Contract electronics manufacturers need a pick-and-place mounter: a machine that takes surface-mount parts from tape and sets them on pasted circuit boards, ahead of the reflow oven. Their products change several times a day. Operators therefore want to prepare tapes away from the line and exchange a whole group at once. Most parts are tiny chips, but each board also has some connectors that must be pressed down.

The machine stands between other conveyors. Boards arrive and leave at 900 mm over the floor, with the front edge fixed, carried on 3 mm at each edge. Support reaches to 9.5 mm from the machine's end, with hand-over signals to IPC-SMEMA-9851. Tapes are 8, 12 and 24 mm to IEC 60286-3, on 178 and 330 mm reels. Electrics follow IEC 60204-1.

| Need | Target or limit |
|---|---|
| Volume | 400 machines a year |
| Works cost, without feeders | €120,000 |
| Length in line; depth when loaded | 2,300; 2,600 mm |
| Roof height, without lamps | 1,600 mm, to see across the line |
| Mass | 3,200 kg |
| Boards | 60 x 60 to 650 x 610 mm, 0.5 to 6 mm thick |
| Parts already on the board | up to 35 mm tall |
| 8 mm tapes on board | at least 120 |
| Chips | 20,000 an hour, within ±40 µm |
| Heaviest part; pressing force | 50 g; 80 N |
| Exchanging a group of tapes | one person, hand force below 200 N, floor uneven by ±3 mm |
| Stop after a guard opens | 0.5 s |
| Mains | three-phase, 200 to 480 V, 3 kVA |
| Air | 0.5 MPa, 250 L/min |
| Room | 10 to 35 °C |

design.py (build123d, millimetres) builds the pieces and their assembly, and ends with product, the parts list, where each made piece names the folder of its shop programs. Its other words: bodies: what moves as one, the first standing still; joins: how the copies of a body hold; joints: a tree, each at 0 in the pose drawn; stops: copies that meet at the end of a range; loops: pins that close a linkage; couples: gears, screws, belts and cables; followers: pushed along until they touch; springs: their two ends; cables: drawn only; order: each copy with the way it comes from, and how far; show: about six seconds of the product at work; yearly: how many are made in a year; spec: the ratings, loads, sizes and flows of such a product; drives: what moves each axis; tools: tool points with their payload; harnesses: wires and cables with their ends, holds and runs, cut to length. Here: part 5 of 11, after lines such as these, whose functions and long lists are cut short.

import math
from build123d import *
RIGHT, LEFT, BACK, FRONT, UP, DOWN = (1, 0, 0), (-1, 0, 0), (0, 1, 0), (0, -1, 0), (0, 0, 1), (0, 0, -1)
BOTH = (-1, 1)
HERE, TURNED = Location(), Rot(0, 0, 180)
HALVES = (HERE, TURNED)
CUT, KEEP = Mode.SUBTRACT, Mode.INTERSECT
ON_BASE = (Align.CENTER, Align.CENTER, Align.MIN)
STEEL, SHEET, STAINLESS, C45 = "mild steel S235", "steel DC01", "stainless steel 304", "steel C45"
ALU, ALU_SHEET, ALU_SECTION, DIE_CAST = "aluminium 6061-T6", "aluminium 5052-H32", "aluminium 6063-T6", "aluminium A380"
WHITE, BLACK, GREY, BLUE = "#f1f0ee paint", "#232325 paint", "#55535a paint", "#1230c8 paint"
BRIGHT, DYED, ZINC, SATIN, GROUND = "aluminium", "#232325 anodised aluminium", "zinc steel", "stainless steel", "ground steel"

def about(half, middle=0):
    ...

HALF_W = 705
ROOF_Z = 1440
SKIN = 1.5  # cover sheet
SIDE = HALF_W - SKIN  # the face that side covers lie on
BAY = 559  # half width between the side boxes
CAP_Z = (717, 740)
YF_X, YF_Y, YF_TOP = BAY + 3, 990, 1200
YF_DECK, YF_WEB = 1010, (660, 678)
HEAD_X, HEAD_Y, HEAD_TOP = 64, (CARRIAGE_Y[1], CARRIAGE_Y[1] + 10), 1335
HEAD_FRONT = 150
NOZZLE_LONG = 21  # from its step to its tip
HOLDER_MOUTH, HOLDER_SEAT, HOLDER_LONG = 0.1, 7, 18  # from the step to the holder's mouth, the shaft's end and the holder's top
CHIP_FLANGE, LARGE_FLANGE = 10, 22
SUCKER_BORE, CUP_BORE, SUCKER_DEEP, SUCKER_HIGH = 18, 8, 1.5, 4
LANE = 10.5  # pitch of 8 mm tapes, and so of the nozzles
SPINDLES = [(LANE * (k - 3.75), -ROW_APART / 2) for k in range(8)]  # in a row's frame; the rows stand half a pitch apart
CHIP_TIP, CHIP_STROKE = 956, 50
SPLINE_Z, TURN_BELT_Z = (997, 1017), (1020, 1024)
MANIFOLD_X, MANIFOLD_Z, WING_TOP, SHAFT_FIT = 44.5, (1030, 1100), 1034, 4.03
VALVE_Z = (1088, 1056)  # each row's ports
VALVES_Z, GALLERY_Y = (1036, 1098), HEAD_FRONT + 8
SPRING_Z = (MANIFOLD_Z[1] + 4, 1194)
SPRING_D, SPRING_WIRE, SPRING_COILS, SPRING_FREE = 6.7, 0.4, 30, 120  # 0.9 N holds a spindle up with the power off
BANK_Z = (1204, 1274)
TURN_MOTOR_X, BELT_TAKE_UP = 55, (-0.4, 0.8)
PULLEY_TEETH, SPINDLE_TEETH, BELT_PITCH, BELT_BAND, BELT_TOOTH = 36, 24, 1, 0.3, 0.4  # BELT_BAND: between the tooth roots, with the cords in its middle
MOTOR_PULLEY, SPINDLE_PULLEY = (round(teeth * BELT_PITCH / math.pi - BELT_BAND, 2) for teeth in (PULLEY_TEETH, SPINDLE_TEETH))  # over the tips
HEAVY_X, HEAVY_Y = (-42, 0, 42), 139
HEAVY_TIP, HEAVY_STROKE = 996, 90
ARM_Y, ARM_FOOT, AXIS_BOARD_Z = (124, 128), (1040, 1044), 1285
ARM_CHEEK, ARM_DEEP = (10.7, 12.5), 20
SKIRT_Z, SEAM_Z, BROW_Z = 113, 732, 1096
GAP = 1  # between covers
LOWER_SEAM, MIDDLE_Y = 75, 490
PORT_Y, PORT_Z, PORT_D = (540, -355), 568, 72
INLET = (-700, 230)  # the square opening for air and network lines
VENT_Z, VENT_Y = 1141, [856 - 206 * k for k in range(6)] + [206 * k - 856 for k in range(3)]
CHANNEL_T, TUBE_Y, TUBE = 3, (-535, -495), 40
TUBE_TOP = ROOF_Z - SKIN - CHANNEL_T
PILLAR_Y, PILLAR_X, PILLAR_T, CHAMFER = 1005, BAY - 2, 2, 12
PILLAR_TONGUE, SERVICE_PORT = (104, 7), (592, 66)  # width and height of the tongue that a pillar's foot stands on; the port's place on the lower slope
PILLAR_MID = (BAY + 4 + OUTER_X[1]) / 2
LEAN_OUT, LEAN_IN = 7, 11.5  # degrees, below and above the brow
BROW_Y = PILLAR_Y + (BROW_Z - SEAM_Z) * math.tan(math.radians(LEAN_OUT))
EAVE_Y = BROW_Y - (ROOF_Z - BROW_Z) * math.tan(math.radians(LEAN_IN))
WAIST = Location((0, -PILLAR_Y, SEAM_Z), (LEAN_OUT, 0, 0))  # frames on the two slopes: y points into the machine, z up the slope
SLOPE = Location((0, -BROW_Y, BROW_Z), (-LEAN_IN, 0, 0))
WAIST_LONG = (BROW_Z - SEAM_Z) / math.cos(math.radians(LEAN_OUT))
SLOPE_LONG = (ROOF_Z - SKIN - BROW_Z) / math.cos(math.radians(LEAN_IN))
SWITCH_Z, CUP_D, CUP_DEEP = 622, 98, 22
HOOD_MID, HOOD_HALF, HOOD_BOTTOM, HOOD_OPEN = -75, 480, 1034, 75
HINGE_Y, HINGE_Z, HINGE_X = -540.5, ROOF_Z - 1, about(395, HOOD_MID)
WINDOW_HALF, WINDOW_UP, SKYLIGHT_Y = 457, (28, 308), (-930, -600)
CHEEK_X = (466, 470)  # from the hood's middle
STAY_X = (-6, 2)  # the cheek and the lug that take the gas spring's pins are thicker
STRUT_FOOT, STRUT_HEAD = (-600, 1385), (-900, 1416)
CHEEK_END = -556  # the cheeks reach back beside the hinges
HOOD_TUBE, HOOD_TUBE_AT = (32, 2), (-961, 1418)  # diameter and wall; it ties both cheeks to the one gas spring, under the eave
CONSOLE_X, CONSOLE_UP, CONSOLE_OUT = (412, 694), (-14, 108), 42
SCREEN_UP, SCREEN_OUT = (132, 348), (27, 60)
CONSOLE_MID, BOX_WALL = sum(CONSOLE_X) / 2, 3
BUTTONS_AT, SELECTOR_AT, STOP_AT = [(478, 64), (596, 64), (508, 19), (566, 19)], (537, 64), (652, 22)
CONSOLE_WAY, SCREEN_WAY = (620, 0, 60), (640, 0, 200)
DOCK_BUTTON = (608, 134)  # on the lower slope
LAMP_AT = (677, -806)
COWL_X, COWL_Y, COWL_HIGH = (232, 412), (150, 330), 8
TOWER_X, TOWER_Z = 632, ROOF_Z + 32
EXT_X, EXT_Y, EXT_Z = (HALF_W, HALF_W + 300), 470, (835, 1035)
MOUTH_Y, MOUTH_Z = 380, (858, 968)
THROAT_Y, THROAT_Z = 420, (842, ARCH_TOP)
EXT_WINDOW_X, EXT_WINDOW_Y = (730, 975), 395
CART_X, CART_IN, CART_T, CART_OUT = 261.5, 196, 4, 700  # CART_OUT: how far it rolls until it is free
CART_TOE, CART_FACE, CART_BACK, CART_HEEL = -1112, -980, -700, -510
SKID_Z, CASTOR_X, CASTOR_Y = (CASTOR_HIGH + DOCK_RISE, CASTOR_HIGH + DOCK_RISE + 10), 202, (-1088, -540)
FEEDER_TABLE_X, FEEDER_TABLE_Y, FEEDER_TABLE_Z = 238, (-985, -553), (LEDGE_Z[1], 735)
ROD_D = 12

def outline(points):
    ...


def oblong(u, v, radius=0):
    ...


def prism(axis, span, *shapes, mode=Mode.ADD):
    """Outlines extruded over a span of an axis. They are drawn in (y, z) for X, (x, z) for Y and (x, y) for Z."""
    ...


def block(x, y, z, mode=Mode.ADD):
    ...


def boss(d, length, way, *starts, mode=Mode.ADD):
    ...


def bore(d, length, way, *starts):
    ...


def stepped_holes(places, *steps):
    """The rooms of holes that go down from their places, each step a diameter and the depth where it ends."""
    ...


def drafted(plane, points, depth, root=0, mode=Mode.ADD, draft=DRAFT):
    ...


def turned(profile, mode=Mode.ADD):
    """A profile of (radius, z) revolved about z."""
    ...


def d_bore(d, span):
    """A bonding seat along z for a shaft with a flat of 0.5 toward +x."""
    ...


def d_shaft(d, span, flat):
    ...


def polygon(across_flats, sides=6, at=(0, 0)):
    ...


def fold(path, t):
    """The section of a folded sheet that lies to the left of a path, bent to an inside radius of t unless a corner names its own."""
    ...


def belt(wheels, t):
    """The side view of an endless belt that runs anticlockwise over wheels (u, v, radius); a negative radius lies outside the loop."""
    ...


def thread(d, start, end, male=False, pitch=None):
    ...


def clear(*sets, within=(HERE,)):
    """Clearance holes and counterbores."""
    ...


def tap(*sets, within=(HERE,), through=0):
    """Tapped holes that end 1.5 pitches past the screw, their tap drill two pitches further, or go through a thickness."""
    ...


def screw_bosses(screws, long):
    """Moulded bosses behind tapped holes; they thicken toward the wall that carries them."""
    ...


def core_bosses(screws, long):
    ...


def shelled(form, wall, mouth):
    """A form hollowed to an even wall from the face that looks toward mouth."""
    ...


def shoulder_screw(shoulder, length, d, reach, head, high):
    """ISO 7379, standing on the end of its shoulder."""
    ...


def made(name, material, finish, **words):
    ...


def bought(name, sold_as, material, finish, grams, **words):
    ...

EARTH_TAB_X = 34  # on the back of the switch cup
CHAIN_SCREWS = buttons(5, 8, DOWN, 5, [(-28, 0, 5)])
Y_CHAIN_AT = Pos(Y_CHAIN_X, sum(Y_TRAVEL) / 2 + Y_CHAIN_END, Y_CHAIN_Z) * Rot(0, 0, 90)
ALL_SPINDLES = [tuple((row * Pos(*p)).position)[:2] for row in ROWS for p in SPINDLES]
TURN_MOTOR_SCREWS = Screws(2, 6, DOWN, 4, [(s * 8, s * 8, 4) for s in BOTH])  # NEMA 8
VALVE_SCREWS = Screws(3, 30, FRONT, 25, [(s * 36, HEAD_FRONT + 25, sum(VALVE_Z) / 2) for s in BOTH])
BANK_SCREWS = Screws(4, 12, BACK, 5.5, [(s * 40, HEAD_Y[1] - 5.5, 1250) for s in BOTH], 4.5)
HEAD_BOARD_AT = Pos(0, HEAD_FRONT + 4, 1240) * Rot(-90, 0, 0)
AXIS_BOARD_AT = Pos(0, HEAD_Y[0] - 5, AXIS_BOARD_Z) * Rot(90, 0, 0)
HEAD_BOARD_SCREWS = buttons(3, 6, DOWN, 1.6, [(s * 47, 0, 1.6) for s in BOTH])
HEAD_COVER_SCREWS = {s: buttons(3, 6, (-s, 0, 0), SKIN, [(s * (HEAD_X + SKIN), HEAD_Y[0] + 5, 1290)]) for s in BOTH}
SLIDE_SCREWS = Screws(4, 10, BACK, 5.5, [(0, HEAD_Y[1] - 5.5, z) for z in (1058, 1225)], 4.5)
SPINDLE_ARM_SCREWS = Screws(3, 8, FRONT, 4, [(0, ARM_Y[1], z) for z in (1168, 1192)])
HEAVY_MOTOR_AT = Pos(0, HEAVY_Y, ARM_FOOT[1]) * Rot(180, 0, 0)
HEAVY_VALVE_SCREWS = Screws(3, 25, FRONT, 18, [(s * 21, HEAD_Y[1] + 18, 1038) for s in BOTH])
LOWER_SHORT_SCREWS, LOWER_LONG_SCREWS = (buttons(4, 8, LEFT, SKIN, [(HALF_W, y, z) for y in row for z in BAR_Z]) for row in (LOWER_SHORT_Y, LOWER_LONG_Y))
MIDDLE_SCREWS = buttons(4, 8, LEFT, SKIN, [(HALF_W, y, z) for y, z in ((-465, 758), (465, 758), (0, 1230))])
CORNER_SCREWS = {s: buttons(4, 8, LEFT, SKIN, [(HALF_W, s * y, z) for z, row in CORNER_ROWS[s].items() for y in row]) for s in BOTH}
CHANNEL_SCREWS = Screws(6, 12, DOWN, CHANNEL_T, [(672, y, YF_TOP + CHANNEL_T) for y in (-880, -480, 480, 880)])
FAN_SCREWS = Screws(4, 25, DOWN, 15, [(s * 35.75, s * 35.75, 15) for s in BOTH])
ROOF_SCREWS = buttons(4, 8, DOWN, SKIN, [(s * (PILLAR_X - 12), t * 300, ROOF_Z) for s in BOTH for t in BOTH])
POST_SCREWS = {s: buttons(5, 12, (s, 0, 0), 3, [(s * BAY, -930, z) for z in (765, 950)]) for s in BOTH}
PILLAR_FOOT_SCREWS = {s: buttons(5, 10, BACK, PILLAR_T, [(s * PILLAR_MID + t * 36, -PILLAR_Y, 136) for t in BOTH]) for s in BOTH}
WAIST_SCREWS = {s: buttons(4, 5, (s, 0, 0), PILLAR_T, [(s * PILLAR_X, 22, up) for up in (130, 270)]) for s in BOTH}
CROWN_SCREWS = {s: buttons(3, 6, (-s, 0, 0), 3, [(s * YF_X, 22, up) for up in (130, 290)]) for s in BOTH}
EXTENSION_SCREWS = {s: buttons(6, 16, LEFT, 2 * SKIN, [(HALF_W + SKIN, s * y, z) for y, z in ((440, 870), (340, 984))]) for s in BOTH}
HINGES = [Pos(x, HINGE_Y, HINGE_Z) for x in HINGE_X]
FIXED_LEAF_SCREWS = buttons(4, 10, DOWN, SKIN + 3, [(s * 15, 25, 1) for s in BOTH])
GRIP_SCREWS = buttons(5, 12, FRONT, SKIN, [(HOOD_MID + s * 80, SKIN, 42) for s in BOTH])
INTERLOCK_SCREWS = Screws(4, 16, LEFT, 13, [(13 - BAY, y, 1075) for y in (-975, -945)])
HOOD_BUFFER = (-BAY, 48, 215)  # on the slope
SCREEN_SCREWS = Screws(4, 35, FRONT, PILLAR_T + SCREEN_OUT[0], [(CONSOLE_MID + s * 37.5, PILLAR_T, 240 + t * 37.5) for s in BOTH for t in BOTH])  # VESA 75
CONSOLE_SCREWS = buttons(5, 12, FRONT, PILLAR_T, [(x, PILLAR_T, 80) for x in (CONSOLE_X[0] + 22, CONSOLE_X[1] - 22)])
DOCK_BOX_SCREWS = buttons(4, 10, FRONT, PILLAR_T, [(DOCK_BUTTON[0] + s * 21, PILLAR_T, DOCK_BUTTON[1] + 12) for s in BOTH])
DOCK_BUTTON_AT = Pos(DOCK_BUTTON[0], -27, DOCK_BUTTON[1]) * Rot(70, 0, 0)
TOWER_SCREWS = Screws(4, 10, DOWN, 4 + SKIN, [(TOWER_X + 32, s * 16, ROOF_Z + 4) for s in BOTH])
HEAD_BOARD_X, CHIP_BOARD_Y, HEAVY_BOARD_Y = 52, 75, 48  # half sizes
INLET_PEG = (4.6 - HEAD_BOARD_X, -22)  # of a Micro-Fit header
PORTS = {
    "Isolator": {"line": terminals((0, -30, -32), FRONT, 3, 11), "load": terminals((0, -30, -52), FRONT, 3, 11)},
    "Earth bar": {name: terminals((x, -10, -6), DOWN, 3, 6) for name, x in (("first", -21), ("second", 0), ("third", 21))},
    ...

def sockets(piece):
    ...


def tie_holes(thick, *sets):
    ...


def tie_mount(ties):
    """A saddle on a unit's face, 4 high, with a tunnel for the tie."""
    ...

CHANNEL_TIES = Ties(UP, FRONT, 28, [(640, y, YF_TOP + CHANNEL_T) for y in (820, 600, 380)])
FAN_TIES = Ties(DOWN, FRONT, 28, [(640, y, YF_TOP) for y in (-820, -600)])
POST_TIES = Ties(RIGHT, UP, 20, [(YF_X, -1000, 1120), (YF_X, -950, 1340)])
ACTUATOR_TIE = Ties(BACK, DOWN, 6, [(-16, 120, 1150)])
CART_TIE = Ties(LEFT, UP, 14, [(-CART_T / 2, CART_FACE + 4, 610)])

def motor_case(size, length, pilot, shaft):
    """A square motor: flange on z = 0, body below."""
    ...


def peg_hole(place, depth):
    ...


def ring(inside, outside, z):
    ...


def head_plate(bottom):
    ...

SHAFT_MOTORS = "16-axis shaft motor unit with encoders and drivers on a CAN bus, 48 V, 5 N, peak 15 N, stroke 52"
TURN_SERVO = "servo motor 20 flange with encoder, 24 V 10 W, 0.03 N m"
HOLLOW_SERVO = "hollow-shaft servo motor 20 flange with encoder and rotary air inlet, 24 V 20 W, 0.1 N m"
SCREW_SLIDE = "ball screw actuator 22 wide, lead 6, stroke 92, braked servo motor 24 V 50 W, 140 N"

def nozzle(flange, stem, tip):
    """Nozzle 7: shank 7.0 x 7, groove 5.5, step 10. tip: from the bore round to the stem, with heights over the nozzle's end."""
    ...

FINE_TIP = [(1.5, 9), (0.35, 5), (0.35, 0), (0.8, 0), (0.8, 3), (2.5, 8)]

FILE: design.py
@made("Fine nozzle", "stainless steel 303", "blackened steel")
def make_fine_nozzle():
    """The heavy head's smallest, for chips from the rear carts. On the middle spindle it reaches all their lanes. It holds with 0.03 N."""
    return nozzle(LARGE_FLANGE, 5, FINE_TIP)


@made("Tube nozzle", "stainless steel 303", "blackened steel")
def make_tube_nozzle():
    """It has the flange for the heavy head's changer. It holds with 0.6 N: packages of 4 x 4 to 10 x 10, from 12 mm tape."""
    return nozzle(LARGE_FLANGE, 5, [(1.5, 0), (2.5, 0)])


def sucker(across):
    r = across / 2
    return nozzle(LARGE_FLANGE, 8, [(1.5, SUCKER_DEEP), (r, SUCKER_DEEP), (r, 0), (r + 1, 0), (r + 1, SUCKER_HIGH), (4, SUCKER_HIGH)])


@made("Cup nozzle", "stainless steel 303", "blackened steel")
def make_cup_nozzle():
    """It holds with 4 N: packages from 9 x 9, and to 70 g, from 24 mm tape."""
    return sucker(CUP_BORE)


@made("Large nozzle", "stainless steel 303", "blackened steel")
def make_large_nozzle():
    """Its cup holds with 20 N, six times the weight of the heaviest part that the head is rated for."""
    return sucker(SUCKER_BORE)


@made("Spindle spring", "stainless steel 304", SATIN)
def make_spindle_spring():
    return ring(SPRING_D - 2 * SPRING_WIRE, SPRING_D, (0, SPRING_Z[1] - SPRING_Z[0]))


@bought("Z motor bank", SHAFT_MOTORS, "aluminium, copper and epoxy", "#3a3a40 paint", 620, threads=BANK_SCREWS.threads() + HEAD_BOARD_SCREWS.threads(HEAD_BOARD_AT.inverse()))
def make_z_motor_bank():
    with BuildPart() as bank:
        block(about(53), (HEAD_Y[1], HEAD_FRONT), BANK_Z)
        boss(7, 4, BACK, *[(s * 47, HEAD_FRONT, 1240) for s in BOTH])
        bore(5.2, 70, UP, *[(*p, BANK_Z[0]) for p in ALL_SPINDLES])
        sockets("Z motor bank")
        tap(BANK_SCREWS)
        tap(HEAD_BOARD_SCREWS, within=[HEAD_BOARD_AT])
    return bank.part


@bought("Z motor rod", SHAFT_MOTORS, "stainless steel and NdFeB magnet", SATIN, 20, threads=[thread(4, (0, 0, SPRING_Z[1]), (0, 0, SPRING_Z[1] + 7))])
def make_z_motor_rod():
    with BuildPart() as rod:
        low, top = SPRING_Z[1], BANK_Z[1] + CHIP_STROKE + 4
        turned([(2, low), (4, low), (4, BANK_Z[0]), (2.5, BANK_Z[0]), (2.5, top), (0, top), (0, low + 7), (2, low + 7)])
    return rod.part


@bought("Turn motor", TURN_SERVO, "aluminium", "black paint", 70, threads=TURN_MOTOR_SCREWS.threads())
def make_turn_motor():
    with BuildPart() as motor:
        add(motor_case(20, 42, 15, 4))
        sockets("Turn motor")
        tap(TURN_MOTOR_SCREWS)
    return motor.part


@bought("Turn motor shaft", TURN_SERVO, "stainless steel", GROUND, 6)
def make_turn_motor_shaft():
    with BuildPart() as shaft:
        d_shaft(4, (-37.4, 15), 10)
    return shaft.part


TURN_PULLEY_Z = (TURN_BELT_Z[0] - 1.5, TURN_BELT_Z[1] + 2)


@made("Turn pulley", ALU_SECTION, BRIGHT)
def make_turn_pulley():
    root, tip = MOTOR_PULLEY / 2 - BELT_TOOTH - 0.05, MOTOR_PULLEY / 2
    with BuildPart() as pulley:
        turned(oblong((0, tip), TURN_PULLEY_Z))
        gap = outline([(root, -0.16), (tip, -0.32), (tip, 0.32), (root, 0.16)])
        prism("Z", TURN_PULLEY_Z, *[Rot(0, 0, 360 * (k + 0.5) / PULLEY_TEETH) * gap for k in range(PULLEY_TEETH)], mode=CUT)
        d_bore(4, TURN_PULLEY_Z)
    return pulley.part


@bought("Turn belt", "double-sided timing belt 1 mm pitch, 4 wide, endless", "rubber PU", "black rubber", 1)
def make_turn_belt():
    with BuildPart() as loop:
        prism("Z", TURN_BELT_Z, belt([*[(*p, -SPINDLE_PULLEY / 2 - BELT_BAND if k % 2 else SPINDLE_PULLEY / 2) for k, p in enumerate(SPINDLES)], (TURN_MOTOR_X, 0, MOTOR_PULLEY / 2)], BELT_BAND))  # without its teeth
    return loop.part


@bought("Chip valves", "bank of sixteen vacuum and blow-off solenoid valves with filters, pressure sensors and face seals, 24 V 1 W", "pbt", "#6f9fd8 plastic", 240)
def make_chip_valves():
    with BuildPart() as bank:
        block(about(MANIFOLD_X), (HEAD_FRONT, HEAD_FRONT + 25), VALVES_Z)
        prism("Y", (HEAD_FRONT + 25, HEAD_FRONT + 32), *[oblong(about(4.5, LANE * (k - 3.5)), about(9, z)) for k in range(8) for z in VALVE_Z])
        sockets("Chip valves")
        for z, spindles in zip(VALVE_Z, (ALL_SPINDLES[:8], ALL_SPINDLES[8:])):
            bore(5, 2 * MANIFOLD_X - 4, RIGHT, (2 - MANIFOLD_X, GALLERY_Y, z))
            bore(2, GALLERY_Y - HEAD_FRONT, BACK, *[(x, HEAD_FRONT, z) for x, _ in spindles])
        bore(4, VALVE_Z[0] - VALVE_Z[1], UP, (0, GALLERY_Y, VALVE_Z[1]))
        bore(5, 16, RIGHT, PORTS["Chip valves"]["vacuum"].mouth)
        bore(4, 2 * MANIFOLD_X + 10, RIGHT, PORTS["Chip valves"]["air"].mouth)
        clear(VALVE_SCREWS)
    return bank.part


def circuit_board(half_high):
    with BuildPart() as board:
        prism("Z", (0, 1.6), oblong(about(HEAD_BOARD_X), about(half_high), 2))
        clear(HEAD_BOARD_SCREWS)
        bore(3, 1.6, UP, (*INLET_PEG, 0))
    return board.part


@made("Chip head board", "FR4", "green plastic")
def make_chip_head_board():
    return circuit_board(CHIP_BOARD_Y)


@made("Head cover", ALU_SHEET, BLACK)
def make_head_cover():
    with BuildPart() as cover:
        x, y = HEAD_X + SKIN, HEAD_FRONT + 24
        prism("Z", (1125, HEAD_TOP), fold([(x, HEAD_Y[0] + 0.5), (x, y), (-x, y), (-x, HEAD_Y[0] + 0.5)], SKIN))
        prism("X", (-x, -HEAD_X), oblong((HEAD_Y[0] - 10, y - 7), (1208, 1274), 5), mode=CUT)  # supply and bus
        clear(*HEAD_COVER_SCREWS.values())
    return cover.part


@made("Heavy head frame", ALU, BRIGHT)
def make_heavy_head_frame():
    with BuildPart() as part:
        head_plate(1028)
        boss(8, 5, FRONT, *[(x, HEAD_Y[0], AXIS_BOARD_Z) for x, _, _ in HEAD_BOARD_SCREWS.points])
        boss(6, 5, FRONT, *[(s * 16.5, HEAD_Y[0], AXIS_BOARD_Z + 44) for s in BOTH])  # rests behind the motors' sockets
        clear(SLIDE_SCREWS, within=[Pos(x, 0, 0) for x in HEAVY_X])
        tap(HEAVY_VALVE_SCREWS, through=10)
        tap(HEAD_BOARD_SCREWS, within=[AXIS_BOARD_AT])
    return part.part


@made("Heavy head board", "FR4", "green plastic")
def make_heavy_head_board():
    return circuit_board(HEAVY_BOARD_Y)


@bought("Z actuator", SCREW_SLIDE, "steel", "#b8bcc0 paint", 620, threads=SLIDE_SCREWS.threads())
def make_z_actuator():
    with BuildPart() as body:
        way = (1160 - HEAVY_STROKE - 1, 1201)
        block(about(11), (HEAD_Y[1], 120), (1050, 1240))
        block(about(8), (HEAD_Y[1] + 4, 120), way, CUT)
        boss(6, way[1] - way[0], UP, (0, 112, way[0]))  # ball screw
        prism("Z", (1240, 1330), oblong(about(11), (HEAD_Y[1], 126), 3))  # motor and brake
        block((-19, -11), (112, 116), about(6, 1150))
        tie_mount(ACTUATOR_TIE)
        sockets("Z actuator")
        tap(SLIDE_SCREWS)
    return body.part


@bought("Z actuator slide", SCREW_SLIDE, "steel", GROUND, 70, threads=SPINDLE_ARM_SCREWS.threads())
def make_z_actuator_slide():
    with BuildPart() as slide:
        block(about(7.95), (HEAD_Y[1] + 4.05, ARM_Y[0]), (1160, 1200))
        bore(6.1, 40, UP, (0, 112, 1160))
        tap(SPINDLE_ARM_SCREWS)
    return slide.part


ARM_CHANNEL = oblong(about(ARM_CHEEK[0]), (ARM_FOOT[1], 1215), 4.2)
ARM_RELIEFS = [oblong(sorted((s * ARM_CHEEK[0], s * (ARM_CHEEK[0] - 4.3))), (ARM_FOOT[1] - 0.6, ARM_FOOT[1] + 8), 2.1) for s in BOTH]  # for the motor's edges


@made("Spindle arm", "aluminium 7075-T6", BRIGHT)
def make_spindle_arm():
    """A channel round the motor: the full placing force moves the nozzle 0.03 sideways."""
    with BuildPart() as arm:
        block(about(ARM_CHEEK[1]), (ARM_Y[0], ARM_Y[0] + ARM_DEEP), (ARM_FOOT[0], 1200))
        block(about(ARM_CHEEK[1]), (ARM_Y[0], HEAVY_Y + 11), ARM_FOOT)
        prism("Y", (ARM_Y[1], HEAVY_Y + 11), ARM_CHANNEL, *ARM_RELIEFS, mode=CUT)
        bore(15.1, 4, UP, (0, HEAVY_Y, ARM_FOOT[0]))
        clear(SPINDLE_ARM_SCREWS)
        clear(TURN_MOTOR_SCREWS, within=[HEAVY_MOTOR_AT])
    return arm.part


@bought("Spindle motor", HOLLOW_SERVO, "aluminium", "black paint", 110, threads=TURN_MOTOR_SCREWS.threads())
def make_spindle_motor():
    with BuildPart() as motor:
        add(motor_case(20, 64, 15, 4))
        block(about(20), (-16, -6), (-64, -56))  # carries the lead and the air inlet
        sockets("Spindle motor")
        inlet = PORTS["Spindle motor"]["air"].mouth
        bore(2.5, 10, UP, inlet)
        bore(2.4, math.hypot(*inlet[:2]) + 1, (*inlet[:2], 0), (0, 0, -61))
        bore(3, 3, UP, (0, 0, -62.4))
        tap(TURN_MOTOR_SCREWS)
    return motor.part


@bought("Spindle motor shaft", HOLLOW_SERVO, "stainless steel", GROUND, 5.8)
def make_spindle_motor_shaft():
    return ring(2, 4, (-59.4, ARM_FOOT[1] - HEAVY_TIP - NOZZLE_LONG - HOLDER_SEAT))


@bought("Heavy valves", "bank of three vacuum ejectors with blow-off solenoid valves, filters and pressure sensors, 24 V 1 W", "pbt", "#2f8fd8 plastic", 70)
def make_heavy_valves():
    with BuildPart() as bank:
        block(about(HEAD_X + 3), (HEAD_Y[1], HEAD_Y[1] + 18), (1028, 1048))
        sockets("Heavy valves")
        inlet, _, *outlets = (port.mouth for port in PORTS["Heavy valves"].values())
        bore(5, 20, DOWN, inlet)
        bore(2.5, 32, DOWN, *outlets)  # each ejector blows out underneath
        clear(HEAVY_VALVE_SCREWS)
    return bank.part


# ---------------------------------------------------------------- roof frame and side covers

@made("Roof channel", STEEL, "#77777a paint", threads=[thread(12, (*LAMP_AT, ROOF_Z - SKIN), (*LAMP_AT, TUBE_TOP), pitch=1)])
def make_roof_channel():
    with BuildPart() as channel:
        top = ROOF_Z - SKIN
        prism("Y", about(940), fold([(618, YF_TOP), (SIDE, YF_TOP), (SIDE, top), (PILLAR_X - 24, top)], CHANNEL_T))
        for s in BOTH:
            block((PILLAR_X - 24, 600), (s * -TUBE_Y[0], s * 940), (TUBE_TOP, top), CUT)  # clear of the hood
            block((618, YF_WEB[0]), (s * 865, s * 940), (YF_TOP, YF_TOP + CHANNEL_T), CUT)  # over the riser
        tie_holes(CHANNEL_T, CHANNEL_TIES, FAN_TIES)
        bore(130, CHANNEL_T, LEFT, *[(SIDE, y, 1308) for y in range(-800, 801, 160)])
        bore(12, CHANNEL_T, DOWN, (*LAMP_AT, top))  # M12 x 1
        bore(13, CHANNEL_T, DOWN, (TOWER_X, 0, top))
        clear(CHANNEL_SCREWS)
        tap(MIDDLE_SCREWS, ROOF_SCREWS, TOWER_SCREWS, *CORNER_SCREWS.values())
        tap(CHAIN_SCREWS, within=[TURNED * Y_CHAIN_AT])
        peg_hole(TURNED * Y_CHAIN_AT, CHANNEL_T)
    return channel.part


@made("Roof tube", STEEL, "#77777a paint")
def make_roof_tube():
    with BuildPart() as tube:
        span = about(SIDE - 2 * CHANNEL_T)
        prism("X", span, oblong(TUBE_Y, (TUBE_TOP - TUBE, TUBE_TOP), 4))
        prism("X", span, oblong((TUBE_Y[0] + 3, TUBE_Y[1] - 3), (TUBE_TOP - TUBE + 3, TUBE_TOP - 3), 1), mode=CUT)
        tap(FIXED_LEAF_SCREWS, within=HINGES)
    return tube.part


@made("Strut lug", STEEL, "#77777a paint")
def make_strut_lug():
    """The heads pass under it, also when they run into their buffers."""
    with BuildPart() as lug:
        y, z = STRUT_FOOT
        prism("X", STAY_X, [(TUBE_Y[0], TUBE_TOP - 8), (y - 13, z + 7, 8), (y - 13, z - 13, 8), (y + 8, z - 13, 8), (TUBE_Y[0], TUBE_TOP - TUBE + 4)])
        bore(8, 8, RIGHT, (STAY_X[0], y, z))  # M8
    return lug.part


@bought("Fan", "axial fan 80 x 80 x 15, 24 V 2 W, 55 m3/h", "pbt, glass-filled", "black plastic", 60)
def make_fan():
    with BuildPart() as fan:
        prism("Z", (0, 15), oblong(about(40), about(40), 4))
        bore(76, 15, UP, (0, 0, 0))
        boss(34, 14, UP, (0, 0, 0))
        block(about(39), about(1.5), (0, 2))
        with Locations(*[Rot(0, 0, 360 * k / 7) * Pos(25, 0, 8.5) * Rot(35, 0, 0) for k in range(7)]):
            Box(22, 15, 1)
        clear(FAN_SCREWS)
    return fan.part


def lower_cover(span, screws):
    with BuildPart() as cover:
        top = SEAM_Z - 2 * GAP
        prism("Y", span, fold([(HALF_W - 16, SKIRT_Z), (HALF_W, SKIRT_Z), (HALF_W, top), (HALF_W - 16, top)], SKIN))
        bore(PORT_D, SKIN, LEFT, *[(HALF_W, y, PORT_Z) for y in PORT_Y])
        prism("X", (SIDE, HALF_W), oblong(about(40, INLET[0]), about(40, INLET[1]), 6), mode=CUT)
        clear(screws)
    return cover.part


@made("Lower cover short", SHEET, WHITE)
def make_lower_cover_short():
    return lower_cover((LOWER_SEAM + GAP / 2, PILLAR_Y - CHAMFER - 1.5), LOWER_SHORT_SCREWS)


@made("Lower cover long", SHEET, WHITE)
def make_lower_cover_long():
    return lower_cover((CHAMFER + 1.5 - PILLAR_Y, LOWER_SEAM - GAP / 2), LOWER_LONG_SCREWS)


def upper_cover(span, roof_edge=PILLAR_X):
    """A side sheet that folds over onto the roof, with its vent fields."""
    low = SEAM_Z + GAP
    prism("Y", span, fold([(HALF_W - 16, low), (HALF_W, low), (HALF_W, ROOF_Z), (roof_edge, ROOF_Z)], SKIN))
    slots = [oblong(about(12, y + 29 * column), about(2.5, VENT_Z + 12 * row)) for y in VENT_Y if min(span) < y < max(span) for column in (-1, 0, 1) for row in range(-3, 4)]
    prism("X", (SIDE, HALF_W), *slots, mode=CUT)


def middle_cover():
    upper_cover(about(MIDDLE_Y))
    prism("X", (SIDE, HALF_W), oblong(about(THROAT_Y), THROAT_Z, 5), mode=CUT)
    clear(MIDDLE_SCREWS, *EXTENSION_SCREWS.values())


@made("Middle cover left", SHEET, WHITE)
def make_middle_cover_left():
    with BuildPart() as cover:
        middle_cover()
    return cover.part


@made("Middle cover right", SHEET, WHITE)
def make_middle_cover_right():
    with BuildPart() as cover:
        middle_cover()
        bore(12, SKIN, DOWN, (TOWER_X, 0, ROOF_Z))
        clear(TOWER_SCREWS)
    return cover.part


def corner_cover(s, roof_edge):
    edge, far = CHAMFER + 1.6, s * (BROW_Y + 10)
    upper_cover((s * (MIDDLE_Y + GAP), s * BROW_Y), roof_edge)
    profile = [(PILLAR_Y - edge, SEAM_Z), (PILLAR_Y - edge, SEAM_Z + 5), (BROW_Y - edge, BROW_Z), (EAVE_Y - edge, ROOF_Z - 4), (EAVE_Y - edge, ROOF_Z)]
    prism("X", (HALF_W - 4, HALF_W), [*[(s * y, z) for y, z in profile], (far, ROOF_Z), (far, SEAM_Z)], mode=CUT)
    block((HALF_W - 16, HALF_W), (s * (PILLAR_Y - edge), far), (SEAM_Z, SEAM_Z + 5), CUT)
    prism("Z", (ROOF_Z - SKIN, ROOF_Z), [(HALF_W - 4, s * (EAVE_Y - CHAMFER + 4)), (HALF_W - CHAMFER, s * EAVE_Y), (roof_edge, s * EAVE_Y), (roof_edge, far), (HALF_W - 4, far)], mode=CUT)
    clear(CORNER_SCREWS[s])


@made("Corner cover plain", SHEET, WHITE)
def make_corner_cover_plain():
    with BuildPart() as cover:
        corner_cover(1, PILLAR_X)
    return cover.part


@made("Corner cover console", SHEET, WHITE)
def make_corner_cover_console():
    with BuildPart() as cover:
        edge = HOOD_MID + HOOD_HALF + 2
        corner_cover(-1, edge)
        block((edge, PILLAR_X), (HINGE_Y + 2, -MIDDLE_Y), (ROOF_Z - SKIN, ROOF_Z), CUT)
        block((edge, PILLAR_X + 0.5), (-BROW_Y, 40 - EAVE_Y), (ROOF_Z - SKIN, ROOF_Z), CUT)
        bore(12.5, SKIN, DOWN, (*LAMP_AT, ROOF_Z))
    return cover.part


def hinge_notches(within):
    with Locations(*[place * hinge for place in within for hinge in HINGES]):
        Box(52, 14, 14, mode=CUT)


@made("Roof", SHEET, WHITE)
def make_roof():
    with BuildPart() as roof:
        block(about(PILLAR_X - GAP), about(-HINGE_Y - 3), (ROOF_Z - SKIN, ROOF_Z))
        hinge_notches(HALVES)
        bore(110, SKIN, DOWN, (sum(COWL_X) / 2, sum(COWL_Y) / 2, ROOF_Z))  # warm air out
        clear(ROOF_SCREWS)
        clear(FIXED_LEAF_SCREWS, within=[half * hinge for half in HALVES for hinge in HINGES])
    return roof.part


@made("Roof cowl", SHEET, WHITE)
def make_roof_cowl():
    with BuildPart() as cowl:
        (left, right), top = COWL_X, ROOF_Z + COWL_HIGH
        prism("Y", COWL_Y, fold([(left - 14, ROOF_Z), (left, ROOF_Z), (left + COWL_HIGH, top), (right - COWL_HIGH, top), (right, ROOF_Z), (right + 14, ROOF_Z)], 1))
    return cowl.part


# ---------------------------------------------------------------- pillars

@made("Corner post", STEEL, BLACK)
def make_corner_post():
    """One flat piece for all four corners, with the holes of both hands."""
    with BuildPart() as post:
        prism("X", (BAY, YF_X), [(-900, CAP_Z[1] + 2), (5 - PILLAR_Y, CAP_Z[1] + 2), (6 - BROW_Y, BROW_Z), (5 - EAVE_Y, ROOF_Z - 4), (-900, ROOF_Z - 4)])
        other_hand = Pos(BAY + YF_X, 0, 0)
        clear(POST_SCREWS[1])
        clear(CROWN_SCREWS[1], within=[SLOPE])
        tap(WAIST_SCREWS[1], within=[WAIST])
        tap(INTERLOCK_SCREWS, within=[other_hand])
        bore(13, 3, RIGHT, (BAY, *PORTS["Hood interlock"]["lead"].at[1:]))
        tie_holes(3, POST_TIES)
        bore(4, 3, LEFT, (other_hand * SLOPE * Pos(*HOOD_BUFFER)).position)  # M4
    return post.part


def pillar(s, span, deep, low_mitre=0, high_mitre=0):
    """A pillar's cover with its face on y = 0: a return on the bay's side and a chamfer on the outside, their ends cut to the slopes."""
    path = [(PILLAR_X, deep), (PILLAR_X, 0), (HALF_W - CHAMFER, 0), (HALF_W, CHAMFER)]
    prism("Z", span, [(s * x, *rest) for x, *rest in fold(path, PILLAR_T)])
    for z, rise in ((span[0], low_mitre), (span[1], -high_mitre)):
        if rise:
            prism("X", (s * PILLAR_X, s * HALF_W), [(PILLAR_T, z), (deep, z), (deep, z + deep * math.tan(math.radians(rise)))], mode=CUT)


def pillar_foot(s):
    pillar(s, (SKIRT_Z + PILLAR_TONGUE[1], SEAM_Z - 2 * GAP), 22)
    prism("Y", (0, PILLAR_T), oblong(about(PILLAR_TONGUE[0] / 2, s * PILLAR_MID), about(PILLAR_TONGUE[1], SKIRT_Z + PILLAR_TONGUE[1]), 2))
    clear(PILLAR_FOOT_SCREWS[s], within=[Pos(0, PILLAR_Y, 0)])


@made("Pillar foot left", SHEET, WHITE)
def make_pillar_foot_left():
    with BuildPart() as cover:
        pillar_foot(-1)
    return cover.part


@made("Pillar foot right", SHEET, WHITE)
def make_pillar_foot_right():
    with BuildPart() as cover:
        pillar_foot(1)
    return cover.part


@made("Pillar foot switch", SHEET, WHITE)
def make_pillar_foot_switch():
    with BuildPart() as cover:
        pillar_foot(1)
        bore(CUP_D, PILLAR_T, BACK, (PILLAR_MID, 0, SWITCH_Z))
    return cover.part


def pillar_waist(s):
    pillar(s, (GAP, WAIST_LONG - 0.6), 35, high_mitre=LEAN_OUT)
    clear(WAIST_SCREWS[s])


@made("Pillar waist left", SHEET, WHITE)
def make_pillar_waist_left():
    with BuildPart() as cover:
        pillar_waist(-1)
    return cover.part


@made("Pillar waist right", SHEET, WHITE)
def make_pillar_waist_right():
    with BuildPart() as cover:
        pillar_waist(1)
        bore(32, PILLAR_T, BACK, (DOCK_BUTTON[0], 0, DOCK_BUTTON[1] - 9))
        prism("Y", (0, PILLAR_T), oblong(about(14, SERVICE_PORT[0]), about(3.5, SERVICE_PORT[1]), 1.5), mode=CUT)
        bore(4.5, PILLAR_T, BACK, (SERVICE_PORT[0] - 3, 0, SERVICE_PORT[1] - 18))  # for the port's lamp
        clear(DOCK_BOX_SCREWS)
    return cover.part


def pillar_crown(s):
    pillar(s, (0.6, SLOPE_LONG - 0.1), 35, low_mitre=LEAN_IN)
    tap(CROWN_SCREWS[s])


@made("Pillar crown left", SHEET, BLUE)
def make_pillar_crown_left():
    with BuildPart() as cover:
        pillar_crown(-1)
    return cover.part


@made("Pillar crown right", SHEET, BLACK)
def make_pillar_crown_right():
    with BuildPart() as cover:
        pillar_crown(1)
        bore(30, PILLAR_T, BACK, CONSOLE_WAY, SCREEN_WAY)
        clear(SCREEN_SCREWS, CONSOLE_SCREWS)
    return cover.part


CUP_INSIDE = [(CUP_D / 2, CUP_DEEP - PILLAR_T), (CUP_D / 2 - 5, 0, 4), (11.2, 0)]


@made("Switch cup", SHEET, WHITE)
def make_switch_cup():
    with BuildPart() as cup:
        turned(fold(CUP_INSIDE, SKIN))
    return cup.part


@bought("Earth tab", "weld-on earth tab 6.3 x 0.8, DIN 46342", "steel", ZINC, 0.7)
def make_earth_tab():
    with BuildPart() as tab:
        prism("X", about(3.15, EARTH_TAB_X), fold([(8, -SKIN), (-0.4, -SKIN), (-0.4, -SKIN - 10)], 0.8))
    return tab.part


ISOLATOR = "main switch 3-pole 32 A 500 V, lockable handle 66, one-hole fixing 22"


@bought("Isolator", ISOLATOR, "pa6", "grey plastic", 170, threads=[thread(22, (0, 0, 0), (0, 0, 7), True, 1.5)])
def make_isolator():
    with BuildPart() as switch:
        prism("Z", (-62, -SKIN), oblong(about(26), about(30), 5))
        boss(22, 7 + SKIN, UP, (0, 0, -SKIN))
        bore(8.1, 30, DOWN, (0, 0, 7))
    return switch.part


@bought("Isolator dial", ISOLATOR, "pa6", "black plastic", 25, threads=[thread(22, (0, 0, 0), (0, 0, 8), pitch=1.5)])
def make_isolator_dial():
    with BuildPart() as dial:
        turned([(11, 0), (36, 0), (36, 10, 2), (25, 10), (25, 8), (11, 8)])
        for x, y in (((-24, -18), (-9, -6)), ((6, 9), (18, 24))):
            block(x, y, (8, 12))  # the handle's stops
    return dial.part


@bought("Isolator handle", ISOLATOR, "pa6", "black plastic", 20)
def make_isolator_handle():
    with BuildPart() as handle:
        boss(8, 31, DOWN, (0, 0, 8.1))
        boss(34, 10, UP, (0, 0, 8.1))
        prism("Y", about(6), [(-24, 8.1), (16, 8.1), (16, 13), (32, 13), (32, 36, 5), (-24, 30, 5)])
    return handle.part


# ---------------------------------------------------------------- conveyor extensions

EXT_SECTION = [(EXT_Y, EXT_Z[0]), (EXT_Y, EXT_Z[1] - 22), (EXT_Y - 36, EXT_Z[1]), (36 - EXT_Y, EXT_Z[1]), (-EXT_Y, EXT_Z[1] - 22), (-EXT_Y, EXT_Z[0])]


@made("Extension shell", SHEET, WHITE)
def make_extension_shell():
    with BuildPart() as shell:
        prism("X", (EXT_X[0] + SKIN, EXT_X[1] - SKIN), fold(EXT_SECTION, 2))
        prism("Z", (EXT_Z[1] - 2, EXT_Z[1]), oblong((EXT_WINDOW_X[0] + 18, EXT_WINDOW_X[1] - 18), about(EXT_WINDOW_Y - 18), 8), mode=CUT)
    return shell.part


@made("Extension tray", SHEET, WHITE)
def make_extension_tray():
    """Floor and both end walls, folded up from one blank."""
    with BuildPart() as tray:
        (root, end), low = EXT_X, EXT_Z[0] - 2 * SKIN
        prism("Y", about(EXT_Y), fold([(root, EXT_Z[1]), (root, low), (end, low), (end, EXT_Z[1])], SKIN))
        prism("X", EXT_X, [(EXT_Y, low), *[(*p, 4) for p in EXT_SECTION[1:-1]], (-EXT_Y, low)], mode=KEEP)
        prism("X", (end - SKIN, end), oblong(about(MOUTH_Y), MOUTH_Z, 5), mode=CUT)
        prism("X", (root, root + SKIN), oblong(about(THROAT_Y), THROAT_Z, 5), mode=CUT)
        clear(*EXTENSION_SCREWS.values())
    return tray.part


@made("Extension window", "PC ESD", "clear")
def make_extension_window():
    with BuildPart() as pane:
        prism("Z", (EXT_Z[1], EXT_Z[1] + 3), oblong(EXT_WINDOW_X, about(EXT_WINDOW_Y), 4))
    return pane.part


# ---------------------------------------------------------------- hoods

SKIRT_Y = BROW_Y - (BROW_Z - HOOD_BOTTOM) * math.tan(math.radians(LEAN_OUT))
HOOD_PROFILE = [(-EAVE_Y, ROOF_Z, 22), (-BROW_Y, BROW_Z), (-SKIRT_Y, HOOD_BOTTOM)]


def window_outline(grow):
    """The front window, which steps up round the handle."""
    low, high = WINDOW_UP[0] - grow, WINDOW_UP[1] + grow
    half = [(108 - grow / 2, low + 40, 8), (132 - grow / 2, low, 8), (WINDOW_HALF + grow, low, 6), (WINDOW_HALF + grow, high, 6)]
    return [(HOOD_MID + x, *rest) for x, *rest in half] + [(HOOD_MID - x, *rest) for x, *rest in half[::-1]]


@made("Hood", SHEET, BLACK)
def make_hood():
    with BuildPart() as hood:
        prism("X", about(HOOD_HALF, HOOD_MID), fold([(HINGE_Y - 3, ROOF_Z), *HOOD_PROFILE, (22 - SKIRT_Y, HOOD_BOTTOM)], SKIN))
        extrude(SLOPE * (Plane.XZ * outline(window_outline(0))), 5, both=True, mode=CUT)
        prism("Z", (ROOF_Z - SKIN, ROOF_Z), oblong(about(WINDOW_HALF - 20, HOOD_MID), SKYLIGHT_Y, 6), mode=CUT)
        hinge_notches([HERE])
        clear(GRIP_SCREWS, within=[SLOPE])
    return hood.part


def hood_cheek(span):
    with BuildPart() as cheek:
        on_slope = lambda depth, up: tuple((SLOPE * Pos(0, depth, up)).position)[1:]
        under = ROOF_Z - SKIN
        prism("X", span, [(CHEEK_END, under), (*on_slope(SKIN, SLOPE_LONG + SKIN * math.tan(math.radians(LEAN_IN))), 24), on_slope(SKIN, 2), (-1030, 1060), (-990, 1060), (-990, 1090), (*on_slope(40, 20), 10), (*on_slope(40, 320), 20), (-880, 1402), (-630, under - 16), (CHEEK_END, under - 16)])
    return cheek.part


@made("Hood cheek", STEEL, BLACK)
def make_hood_cheek():
    with BuildPart() as cheek:
        add(hood_cheek(about(2)))
        bore(4.5, 4, RIGHT, (-2, *HOOD_TUBE_AT))  # vents the tube
    return cheek.part

@made("Stay cheek", STEEL, BLACK)
def make_stay_cheek():
    """The left cheek, which the gas spring holds up."""
    with BuildPart() as cheek:
        add(hood_cheek(STAY_X))
        bore(8, 8, RIGHT, (STAY_X[0], *STRUT_HEAD))  # M8
    return cheek.part


@made("Hood tube", STEEL, BLACK)
def make_hood_tube():
    (d, wall), start = HOOD_TUBE, (HOOD_MID - CHEEK_X[0], *HOOD_TUBE_AT)
    with BuildPart() as tube:
        boss(d, 2 * CHEEK_X[0], RIGHT, start)
        bore(d - 2 * wall, 2 * CHEEK_X[0], RIGHT, start)
    return tube.part


@made("Hood window", "PC ESD", "clear")
def make_hood_window():
    with BuildPart() as pane:
        prism("Y", (SKIN, SKIN + 4), window_outline(8))
    return pane.part


@made("Hood skylight", "PC ESD", "clear")
def make_hood_skylight():
    with BuildPart() as pane:
        prism("Z", (ROOF_Z - SKIN - 4, ROOF_Z - SKIN), oblong(about(WINDOW_HALF - 8, HOOD_MID), (SKYLIGHT_Y[0] - 12, SKYLIGHT_Y[1] + 12), 6))
    return pane.part


GRIP_ROUND = 4


@made("Hood grip", ALU, GREY)
def make_hood_grip():
    with BuildPart() as grip:
        plan = [(70, 0), (70, -20, 8), (-70, -20, 8), (-70, 0), (-95, 0), (-95, -32, 12), (95, -32, 12), (95, 0)]
        prism("Z", about(11, 42), [(HOOD_MID + x, *rest) for x, *rest in plan])
        fillet(grip.edges().filter_by(Plane.XY).filter_by(lambda edge: edge.center().Y < -1), GRIP_ROUND)
        tap(GRIP_SCREWS)
    return grip.part


HINGE = "concealed-leaf butt hinge 50 x 80 x 3, stainless, one leaf to weld on"


@bought("Hinge fixed leaf", HINGE, "stainless steel", "blackened steel", 60)
def make_hinge_fixed_leaf():
    with BuildPart() as leaf:
        block(about(25), (0, 40), (-3.5, -0.5))
        boss(10, 50, RIGHT, (-25, 0, 0))
        block(about(12.1), about(5.5), about(6), CUT)
        boss(5, 50, RIGHT, (-25, 0, 0))
        clear(FIXED_LEAF_SCREWS)
    return leaf.part


@bought("Hinge moving leaf", HINGE, "stainless steel", "blackened steel", 55)
def make_hinge_moving_leaf():
    with BuildPart() as leaf:
        block(about(25), (-40, -5.5), (-3.5, -0.5))
        block(about(12), (-6, 0), (-3.5, -0.5))
        boss(10, 24, RIGHT, (-12, 0, 0))
        bore(5.1, 24, RIGHT, (-12, 0, 0))
    return leaf.part


STRUT = "gas spring with bushed eyes 6/15, stroke 110, length 400, 400 N, with a damped end stop"
STRUT_SHUT = math.dist(STRUT_FOOT, STRUT_HEAD)
STRUT_OPEN = math.dist(STRUT_FOOT, tuple((Pos(0, HINGE_Y, HINGE_Z) * Rot(-HOOD_OPEN, 0, 0) * Pos(0, STRUT_HEAD[0] - HINGE_Y, STRUT_HEAD[1] - HINGE_Z)).position)[1:])
STRUT_GLAND = 120  # from the rod's eye, hood shut


@bought("Strut rod", STRUT, "steel C35", "chrome", 60)
def make_strut_rod():
    with BuildPart() as rod:
        piston = STRUT_GLAND + 10 + STRUT_OPEN - STRUT_SHUT
        boss(6, piston, UP, (0, 0, 0))
        boss(12.4, 8, UP, (0, 0, piston))
        boss(18, 15.8, RIGHT, (-7.9, 0, 0))
        bore(10.1, 16, RIGHT, (-8, 0, 0))
    return rod.part


@bought("Strut tube", STRUT, "mild steel S235", "black paint", 95)
def make_strut_tube():
    with BuildPart() as tube:
        end = STRUT_SHUT - 14
        turned([(3.05, STRUT_GLAND), (7.5, STRUT_GLAND), (7.5, end, 2), (3, end), (3, STRUT_SHUT), (0, STRUT_SHUT), (0, end - 4), (6.25, end - 4), (6.25, STRUT_GLAND + 10), (3.05, STRUT_GLAND + 10)])
        boss(18, 15.8, RIGHT, (-7.9, 0, STRUT_SHUT))
        bore(10.1, 16, RIGHT, (-8, 0, STRUT_SHUT))
    return tube.part


@bought("Strut pin", "shoulder screw 10 x 16, M8 with locking patch, ISO 7379, 12.9", "alloy steel", "blackened steel", 24, threads=[thread(8, (0, 0, 0), (0, 0, -13), True)])
def make_strut_pin():
    return shoulder_screw(10, 16, 8, 13, 16, 7)


@bought("Hood buffer", "rubber buffer 16 x 22, one stud M4 x 6", "rubber NR", "black rubber", 8, threads=[thread(4, (0, 0, 0), (0, 0, -6), True)])
def make_hood_buffer():
    with BuildPart() as buffer:
        turned([(0, -6), (2, -6), (2, 0), (8, 0), (8, 22, 1), (0, 22)])
    return buffer.part


@bought("Hood interlock", "inductive safety switch, flat, two channels, 24 V", "pbt", "yellow plastic", 50)
def make_hood_interlock():
    with BuildPart() as switch:
        prism("Z", about(13, 1075), [(-BAY, -988), (22 - BAY, -988), (22 - BAY, -981), (13 - BAY, -981), (13 - BAY, -936), (-BAY, -936)])
        clear(INTERLOCK_SCREWS)
    return switch.part


# ---------------------------------------------------------------- consoles and lamps

@made("Console panel", SHEET, BLACK)
def make_console_panel():
    with BuildPart() as panel:
        prism("X", (HOOD_MID + HOOD_HALF + 2, PILLAR_X), fold([(39 - EAVE_Y, ROOF_Z), *HOOD_PROFILE], PILLAR_T))
        clear(SCREEN_SCREWS, CONSOLE_SCREWS, within=[SLOPE])
    return panel.part


@made("Screen mount", ALU, BLACK)
def make_screen_mount():
    with BuildPart() as mount:
        half = [(70, CONSOLE_UP[1] + 2), (70, SCREEN_UP[0] + 8), (48, SCREEN_UP[0] + 30, 8), (48, 288, 8)]
        prism("Y", (-SCREEN_OUT[0], 0), [(CONSOLE_MID + x, *rest) for x, *rest in half] + [(CONSOLE_MID - x, *rest) for x, *rest in half[::-1]])
        prism("Y", (-SCREEN_OUT[0], 0), oblong(about(26, CONSOLE_MID), (160, 268), 10), mode=CUT)
        clear(SCREEN_SCREWS)
    return mount.part


@bought("Screen housing", "touch monitor 12.1 inch, VESA 75, one link cable with power, 24 V 12 W", "pc-abs v0", "#2b2b2d plastic", 1700, threads=SCREEN_SCREWS.threads())
def make_screen_housing():
    with BuildPart() as housing:
        prism("Y", (-SCREEN_OUT[1], -SCREEN_OUT[0]), oblong(CONSOLE_X, SCREEN_UP, 5))
        block(about(123, CONSOLE_MID), (-SCREEN_OUT[1], 4 - SCREEN_OUT[1]), (SCREEN_UP[0] + 20, SCREEN_UP[1] - 12), CUT)
        bore(5, 1, BACK, (CONSOLE_MID, -SCREEN_OUT[1], SCREEN_UP[0] + 9))  # power lamp
        sockets("Screen housing")
        tap(SCREEN_SCREWS)
    return housing.part


@bought("Screen glass", "touch monitor 12.1 inch, VESA 75, one link cable with power, 24 V 12 W", "glass", "#585858 plastic", 220)
def make_screen_glass():
    with BuildPart() as glass:
        block(about(121.5, CONSOLE_MID), (2 - SCREEN_OUT[1], 4 - SCREEN_OUT[1]), (SCREEN_UP[0] + 21.5, SCREEN_UP[1] - 13.5))
    return glass.part


def console_block():
    (low, high), out = CONSOLE_UP, -CONSOLE_OUT
    with BuildPart() as form:
        drafted(Plane.XZ, oblong(CONSOLE_X, CONSOLE_UP), CONSOLE_OUT)
        prism("X", CONSOLE_X, [(out + 14, high), (out, high), (out, high - 14)], mode=CUT)
        fillet(form.edges().filter_by(lambda edge: edge.center().Y < -1), 1.5 * BOX_WALL)
    return form.part


def console_crease():
    """Between the rows of buttons."""
    prism("X", CONSOLE_X, [(-CONSOLE_OUT, 42), (-CONSOLE_OUT, 44), (0.7 - CONSOLE_OUT, 43)], mode=CUT)


def console_moulding():
    with BuildPart() as box:
        add(shelled(console_block(), BOX_WALL, BACK))
        console_crease()
        screw_bosses(CONSOLE_SCREWS, CONSOLE_OUT - BOX_WALL)
        core_bosses(CONSOLE_SCREWS, CONSOLE_OUT - BOX_WALL)
        bore(22.3, BOX_WALL, BACK, *[(x, -CONSOLE_OUT, up) for x, up in (*BUTTONS_AT, SELECTOR_AT, STOP_AT)])  # IEC 60947-5-1, D22
    return box.part


@made("Console box", "PC-ABS V0", "#343436 plastic")
def make_console_box():
    with BuildPart() as box:
        add(console_moulding())
        tap(CONSOLE_SCREWS)
    return box.part


def dock_box_form():
    x, up = DOCK_BUTTON
    on_face = lambda along: tuple((DOCK_BUTTON_AT * Pos(0, along, 0)).position)[1:]
    with BuildPart() as form:
        prism("X", about(32, x), [(0, up + 42), on_face(38), on_face(-34), (0, up - 44)])
        drafted(Plane.XZ, oblong(about(32, x), about(50, up)), 40, mode=KEEP)
        fillet(form.edges().filter_by(lambda edge: edge.center().Y < -1), 1.5 * BOX_WALL)
    return form.part


def dock_box_moulding():
    with BuildPart() as box:
        screw_bosses(DOCK_BOX_SCREWS, 26)
        add(dock_box_form(), mode=KEEP)
        add(shelled(dock_box_form(), BOX_WALL, BACK))
        core_bosses(DOCK_BOX_SCREWS, 19)
    return box.part


@made("Dock button box", "PC-ABS V0", "#45434a plastic")
def make_dock_button_box():
    with BuildPart() as box:
        add(dock_box_moulding())
        add(stepped_holes([DOCK_BUTTON_AT], (22.5, BOX_WALL)), mode=CUT)  # IEC 60947-5-1, D22
        tap(DOCK_BOX_SCREWS)
    return box.part


BARREL = [thread(22, (0, 0, 0), (0, 0, -16), True, 1)]


def panel_barrel(bezel, high):
    """The body of a 22 mm control, its bezel on z = 0."""
    turned([(0, -30), (9, -30), (9, -16), (11, -16), (11, 0), (bezel / 2, 0), (bezel / 2, high, 1), (0, high)])


PANEL_BARB = [(10, -3), (11.7, -3), (11, -7), (10, -7)]


@bought("Push button", "snap-in push button for a 22 mm hole, momentary, lit, 24 V 1 A", "pc", "#f2f2f6 plastic", 14)
def make_push_button():
    with BuildPart() as button:
        panel_barrel(26, 3)
        turned(PANEL_BARB)
        turned(oblong((10.5, 11), (2, 3)), mode=CUT)
    return button.part


@bought("Panel nut", "panel nut M22 x 1", "brass", "nickel", 5, threads=[thread(22, (0, 0, -3), (0, 0, -7), pitch=1)])
def make_panel_nut():
    with BuildPart() as nut:
        prism("Z", (-7, -3), polygon(25))
        bore(22, 4, UP, (0, 0, -7))
    return nut.part


@bought("Selector", "snap-in selector switch for a 22 mm hole, 2 positions, maintained, short body", "pa6", "black plastic", 35)
def make_selector():
    with BuildPart() as switch:
        panel_barrel(28, 6)
        turned(PANEL_BARB)
        with Locations(Pos(0, 0, 6) * Rot(0, 0, 45)):
            Box(28, 7, 14, align=ON_BASE)
    return switch.part


EMERGENCY_STOP = "emergency stop button 22 mm, 40 mm head, twist release, 2 NC, short body with yellow collar"


@bought("Stop button body", EMERGENCY_STOP, "pa6", "#f2cf10 plastic", 40, threads=BARREL)
def make_stop_button_body():
    with BuildPart() as body:
        panel_barrel(46, 12)
        bore(14.1, 12, UP, (0, 0, 0))
        bore(17, 8, UP, (0, 0, 0))
    return body.part


@bought("Stop button head", EMERGENCY_STOP, "pa6", "#e0402c plastic", 14)
def make_stop_button_head():
    with BuildPart() as head:
        turned([(0, 5), (8.4, 5), (8.4, 8), (7, 8), (7, 18), (20, 18), (20, 34, 5), (0, 34)])
    return head.part


@bought("Status lamp", "LED post lamp 26 x 76, stud M12 x 1, 24 V 1 W", "pc", "#f0e8f0 plastic", 40, threads=[thread(12, (0, 0, 0), (0, 0, -10), True, 1)])
def make_status_lamp():
    with BuildPart() as lamp:
        turned([(0, -10), (6, -10), (6, 0), (14, 0), (14, 22), (13, 22), (13, 64), (13.5, 64), (13.5, 76, 2), (0, 76)])
    return lamp.part


TOWER = "light tower 56 mm, 3 segments, on a folding friction foot, LED 24 V 4 W"


@bought("Tower foot", TOWER, "pc", "#f4f2f2 plastic", 110)
def make_tower_foot():
    with BuildPart() as foot:
        prism("Z", (ROOF_Z, ROOF_Z + 4), oblong((TOWER_X - 24, TOWER_X + 40), about(28), 6))
        prism("Y", about(28), [(TOWER_X - 24, ROOF_Z), (TOWER_X + 24, ROOF_Z), (TOWER_X + 24, TOWER_Z + 26, 10), (TOWER_X - 24, TOWER_Z + 26, 24)])
        block((TOWER_X - 24, TOWER_X + 14), about(14.1), (TOWER_Z - 14, TOWER_Z + 26), CUT)
        boss(8, 30, BACK, (TOWER_X, -15, TOWER_Z))
        clear(TOWER_SCREWS)
    return foot.part


@bought("Tower", TOWER, "pc", "#f6f0f4 plastic", 260)
def make_tower():
    with BuildPart() as tower:
        grooves = [p for z in (70, 102, 134) for p in ((28, z - 1), (26, z), (28, z + 1))]
        turned([(0, 36), (28, 36), *grooves, (28, 168, 8), (0, 168)])
        prism("Y", about(14), [(-14, 36), (-14, -14, 13.9), (14, -14, 13.9), (14, 36)])
        bore(8.05, 28, BACK, (0, -14, 0))
    return tower.part


# ---------------------------------------------------------------- feeder carts

def cradle(reel, angle=30):
    """Where the two rods lie on which a reel rests."""
    y, z, d = reel
    reach = (d + ROD_D) / 2
    return [(y + s * reach * math.sin(math.radians(angle)), z - reach * math.cos(math.radians(angle))) for s in BOTH]


RACK_STAY = (-915, 520)


@made("Cart side", STEEL, BLACK)
def make_cart_side():
    with BuildPart() as side:
        top = FEEDER_TABLE_Z[0]
        prism("X", about(CART_T / 2), [(CART_TOE, SKID_Z[1]), (CART_HEEL, SKID_Z[1]), (CART_HEEL, 150, 10), (CART_BACK, 190, 20), (CART_BACK, top), (CART_FACE, top), (CART_FACE, 290, 20), (CART_TOE - 6, 192), (CART_TOE - 6, 184), (CART_TOE, 178)])
        tie_holes(CART_T, CART_TIE)
    return side.part


@made("Cart skid", STEEL, BLACK)
def make_cart_skid():
    with BuildPart() as skid:
        block((-26, -2), CASTOR_Y, about(5))
        prism("Z", about(5), *[oblong(about(26), about(28, y), 6) for y in CASTOR_Y])
        bore(10, 10, UP, *[(0, y, -5) for y in CASTOR_Y])  # M10
    return skid.part
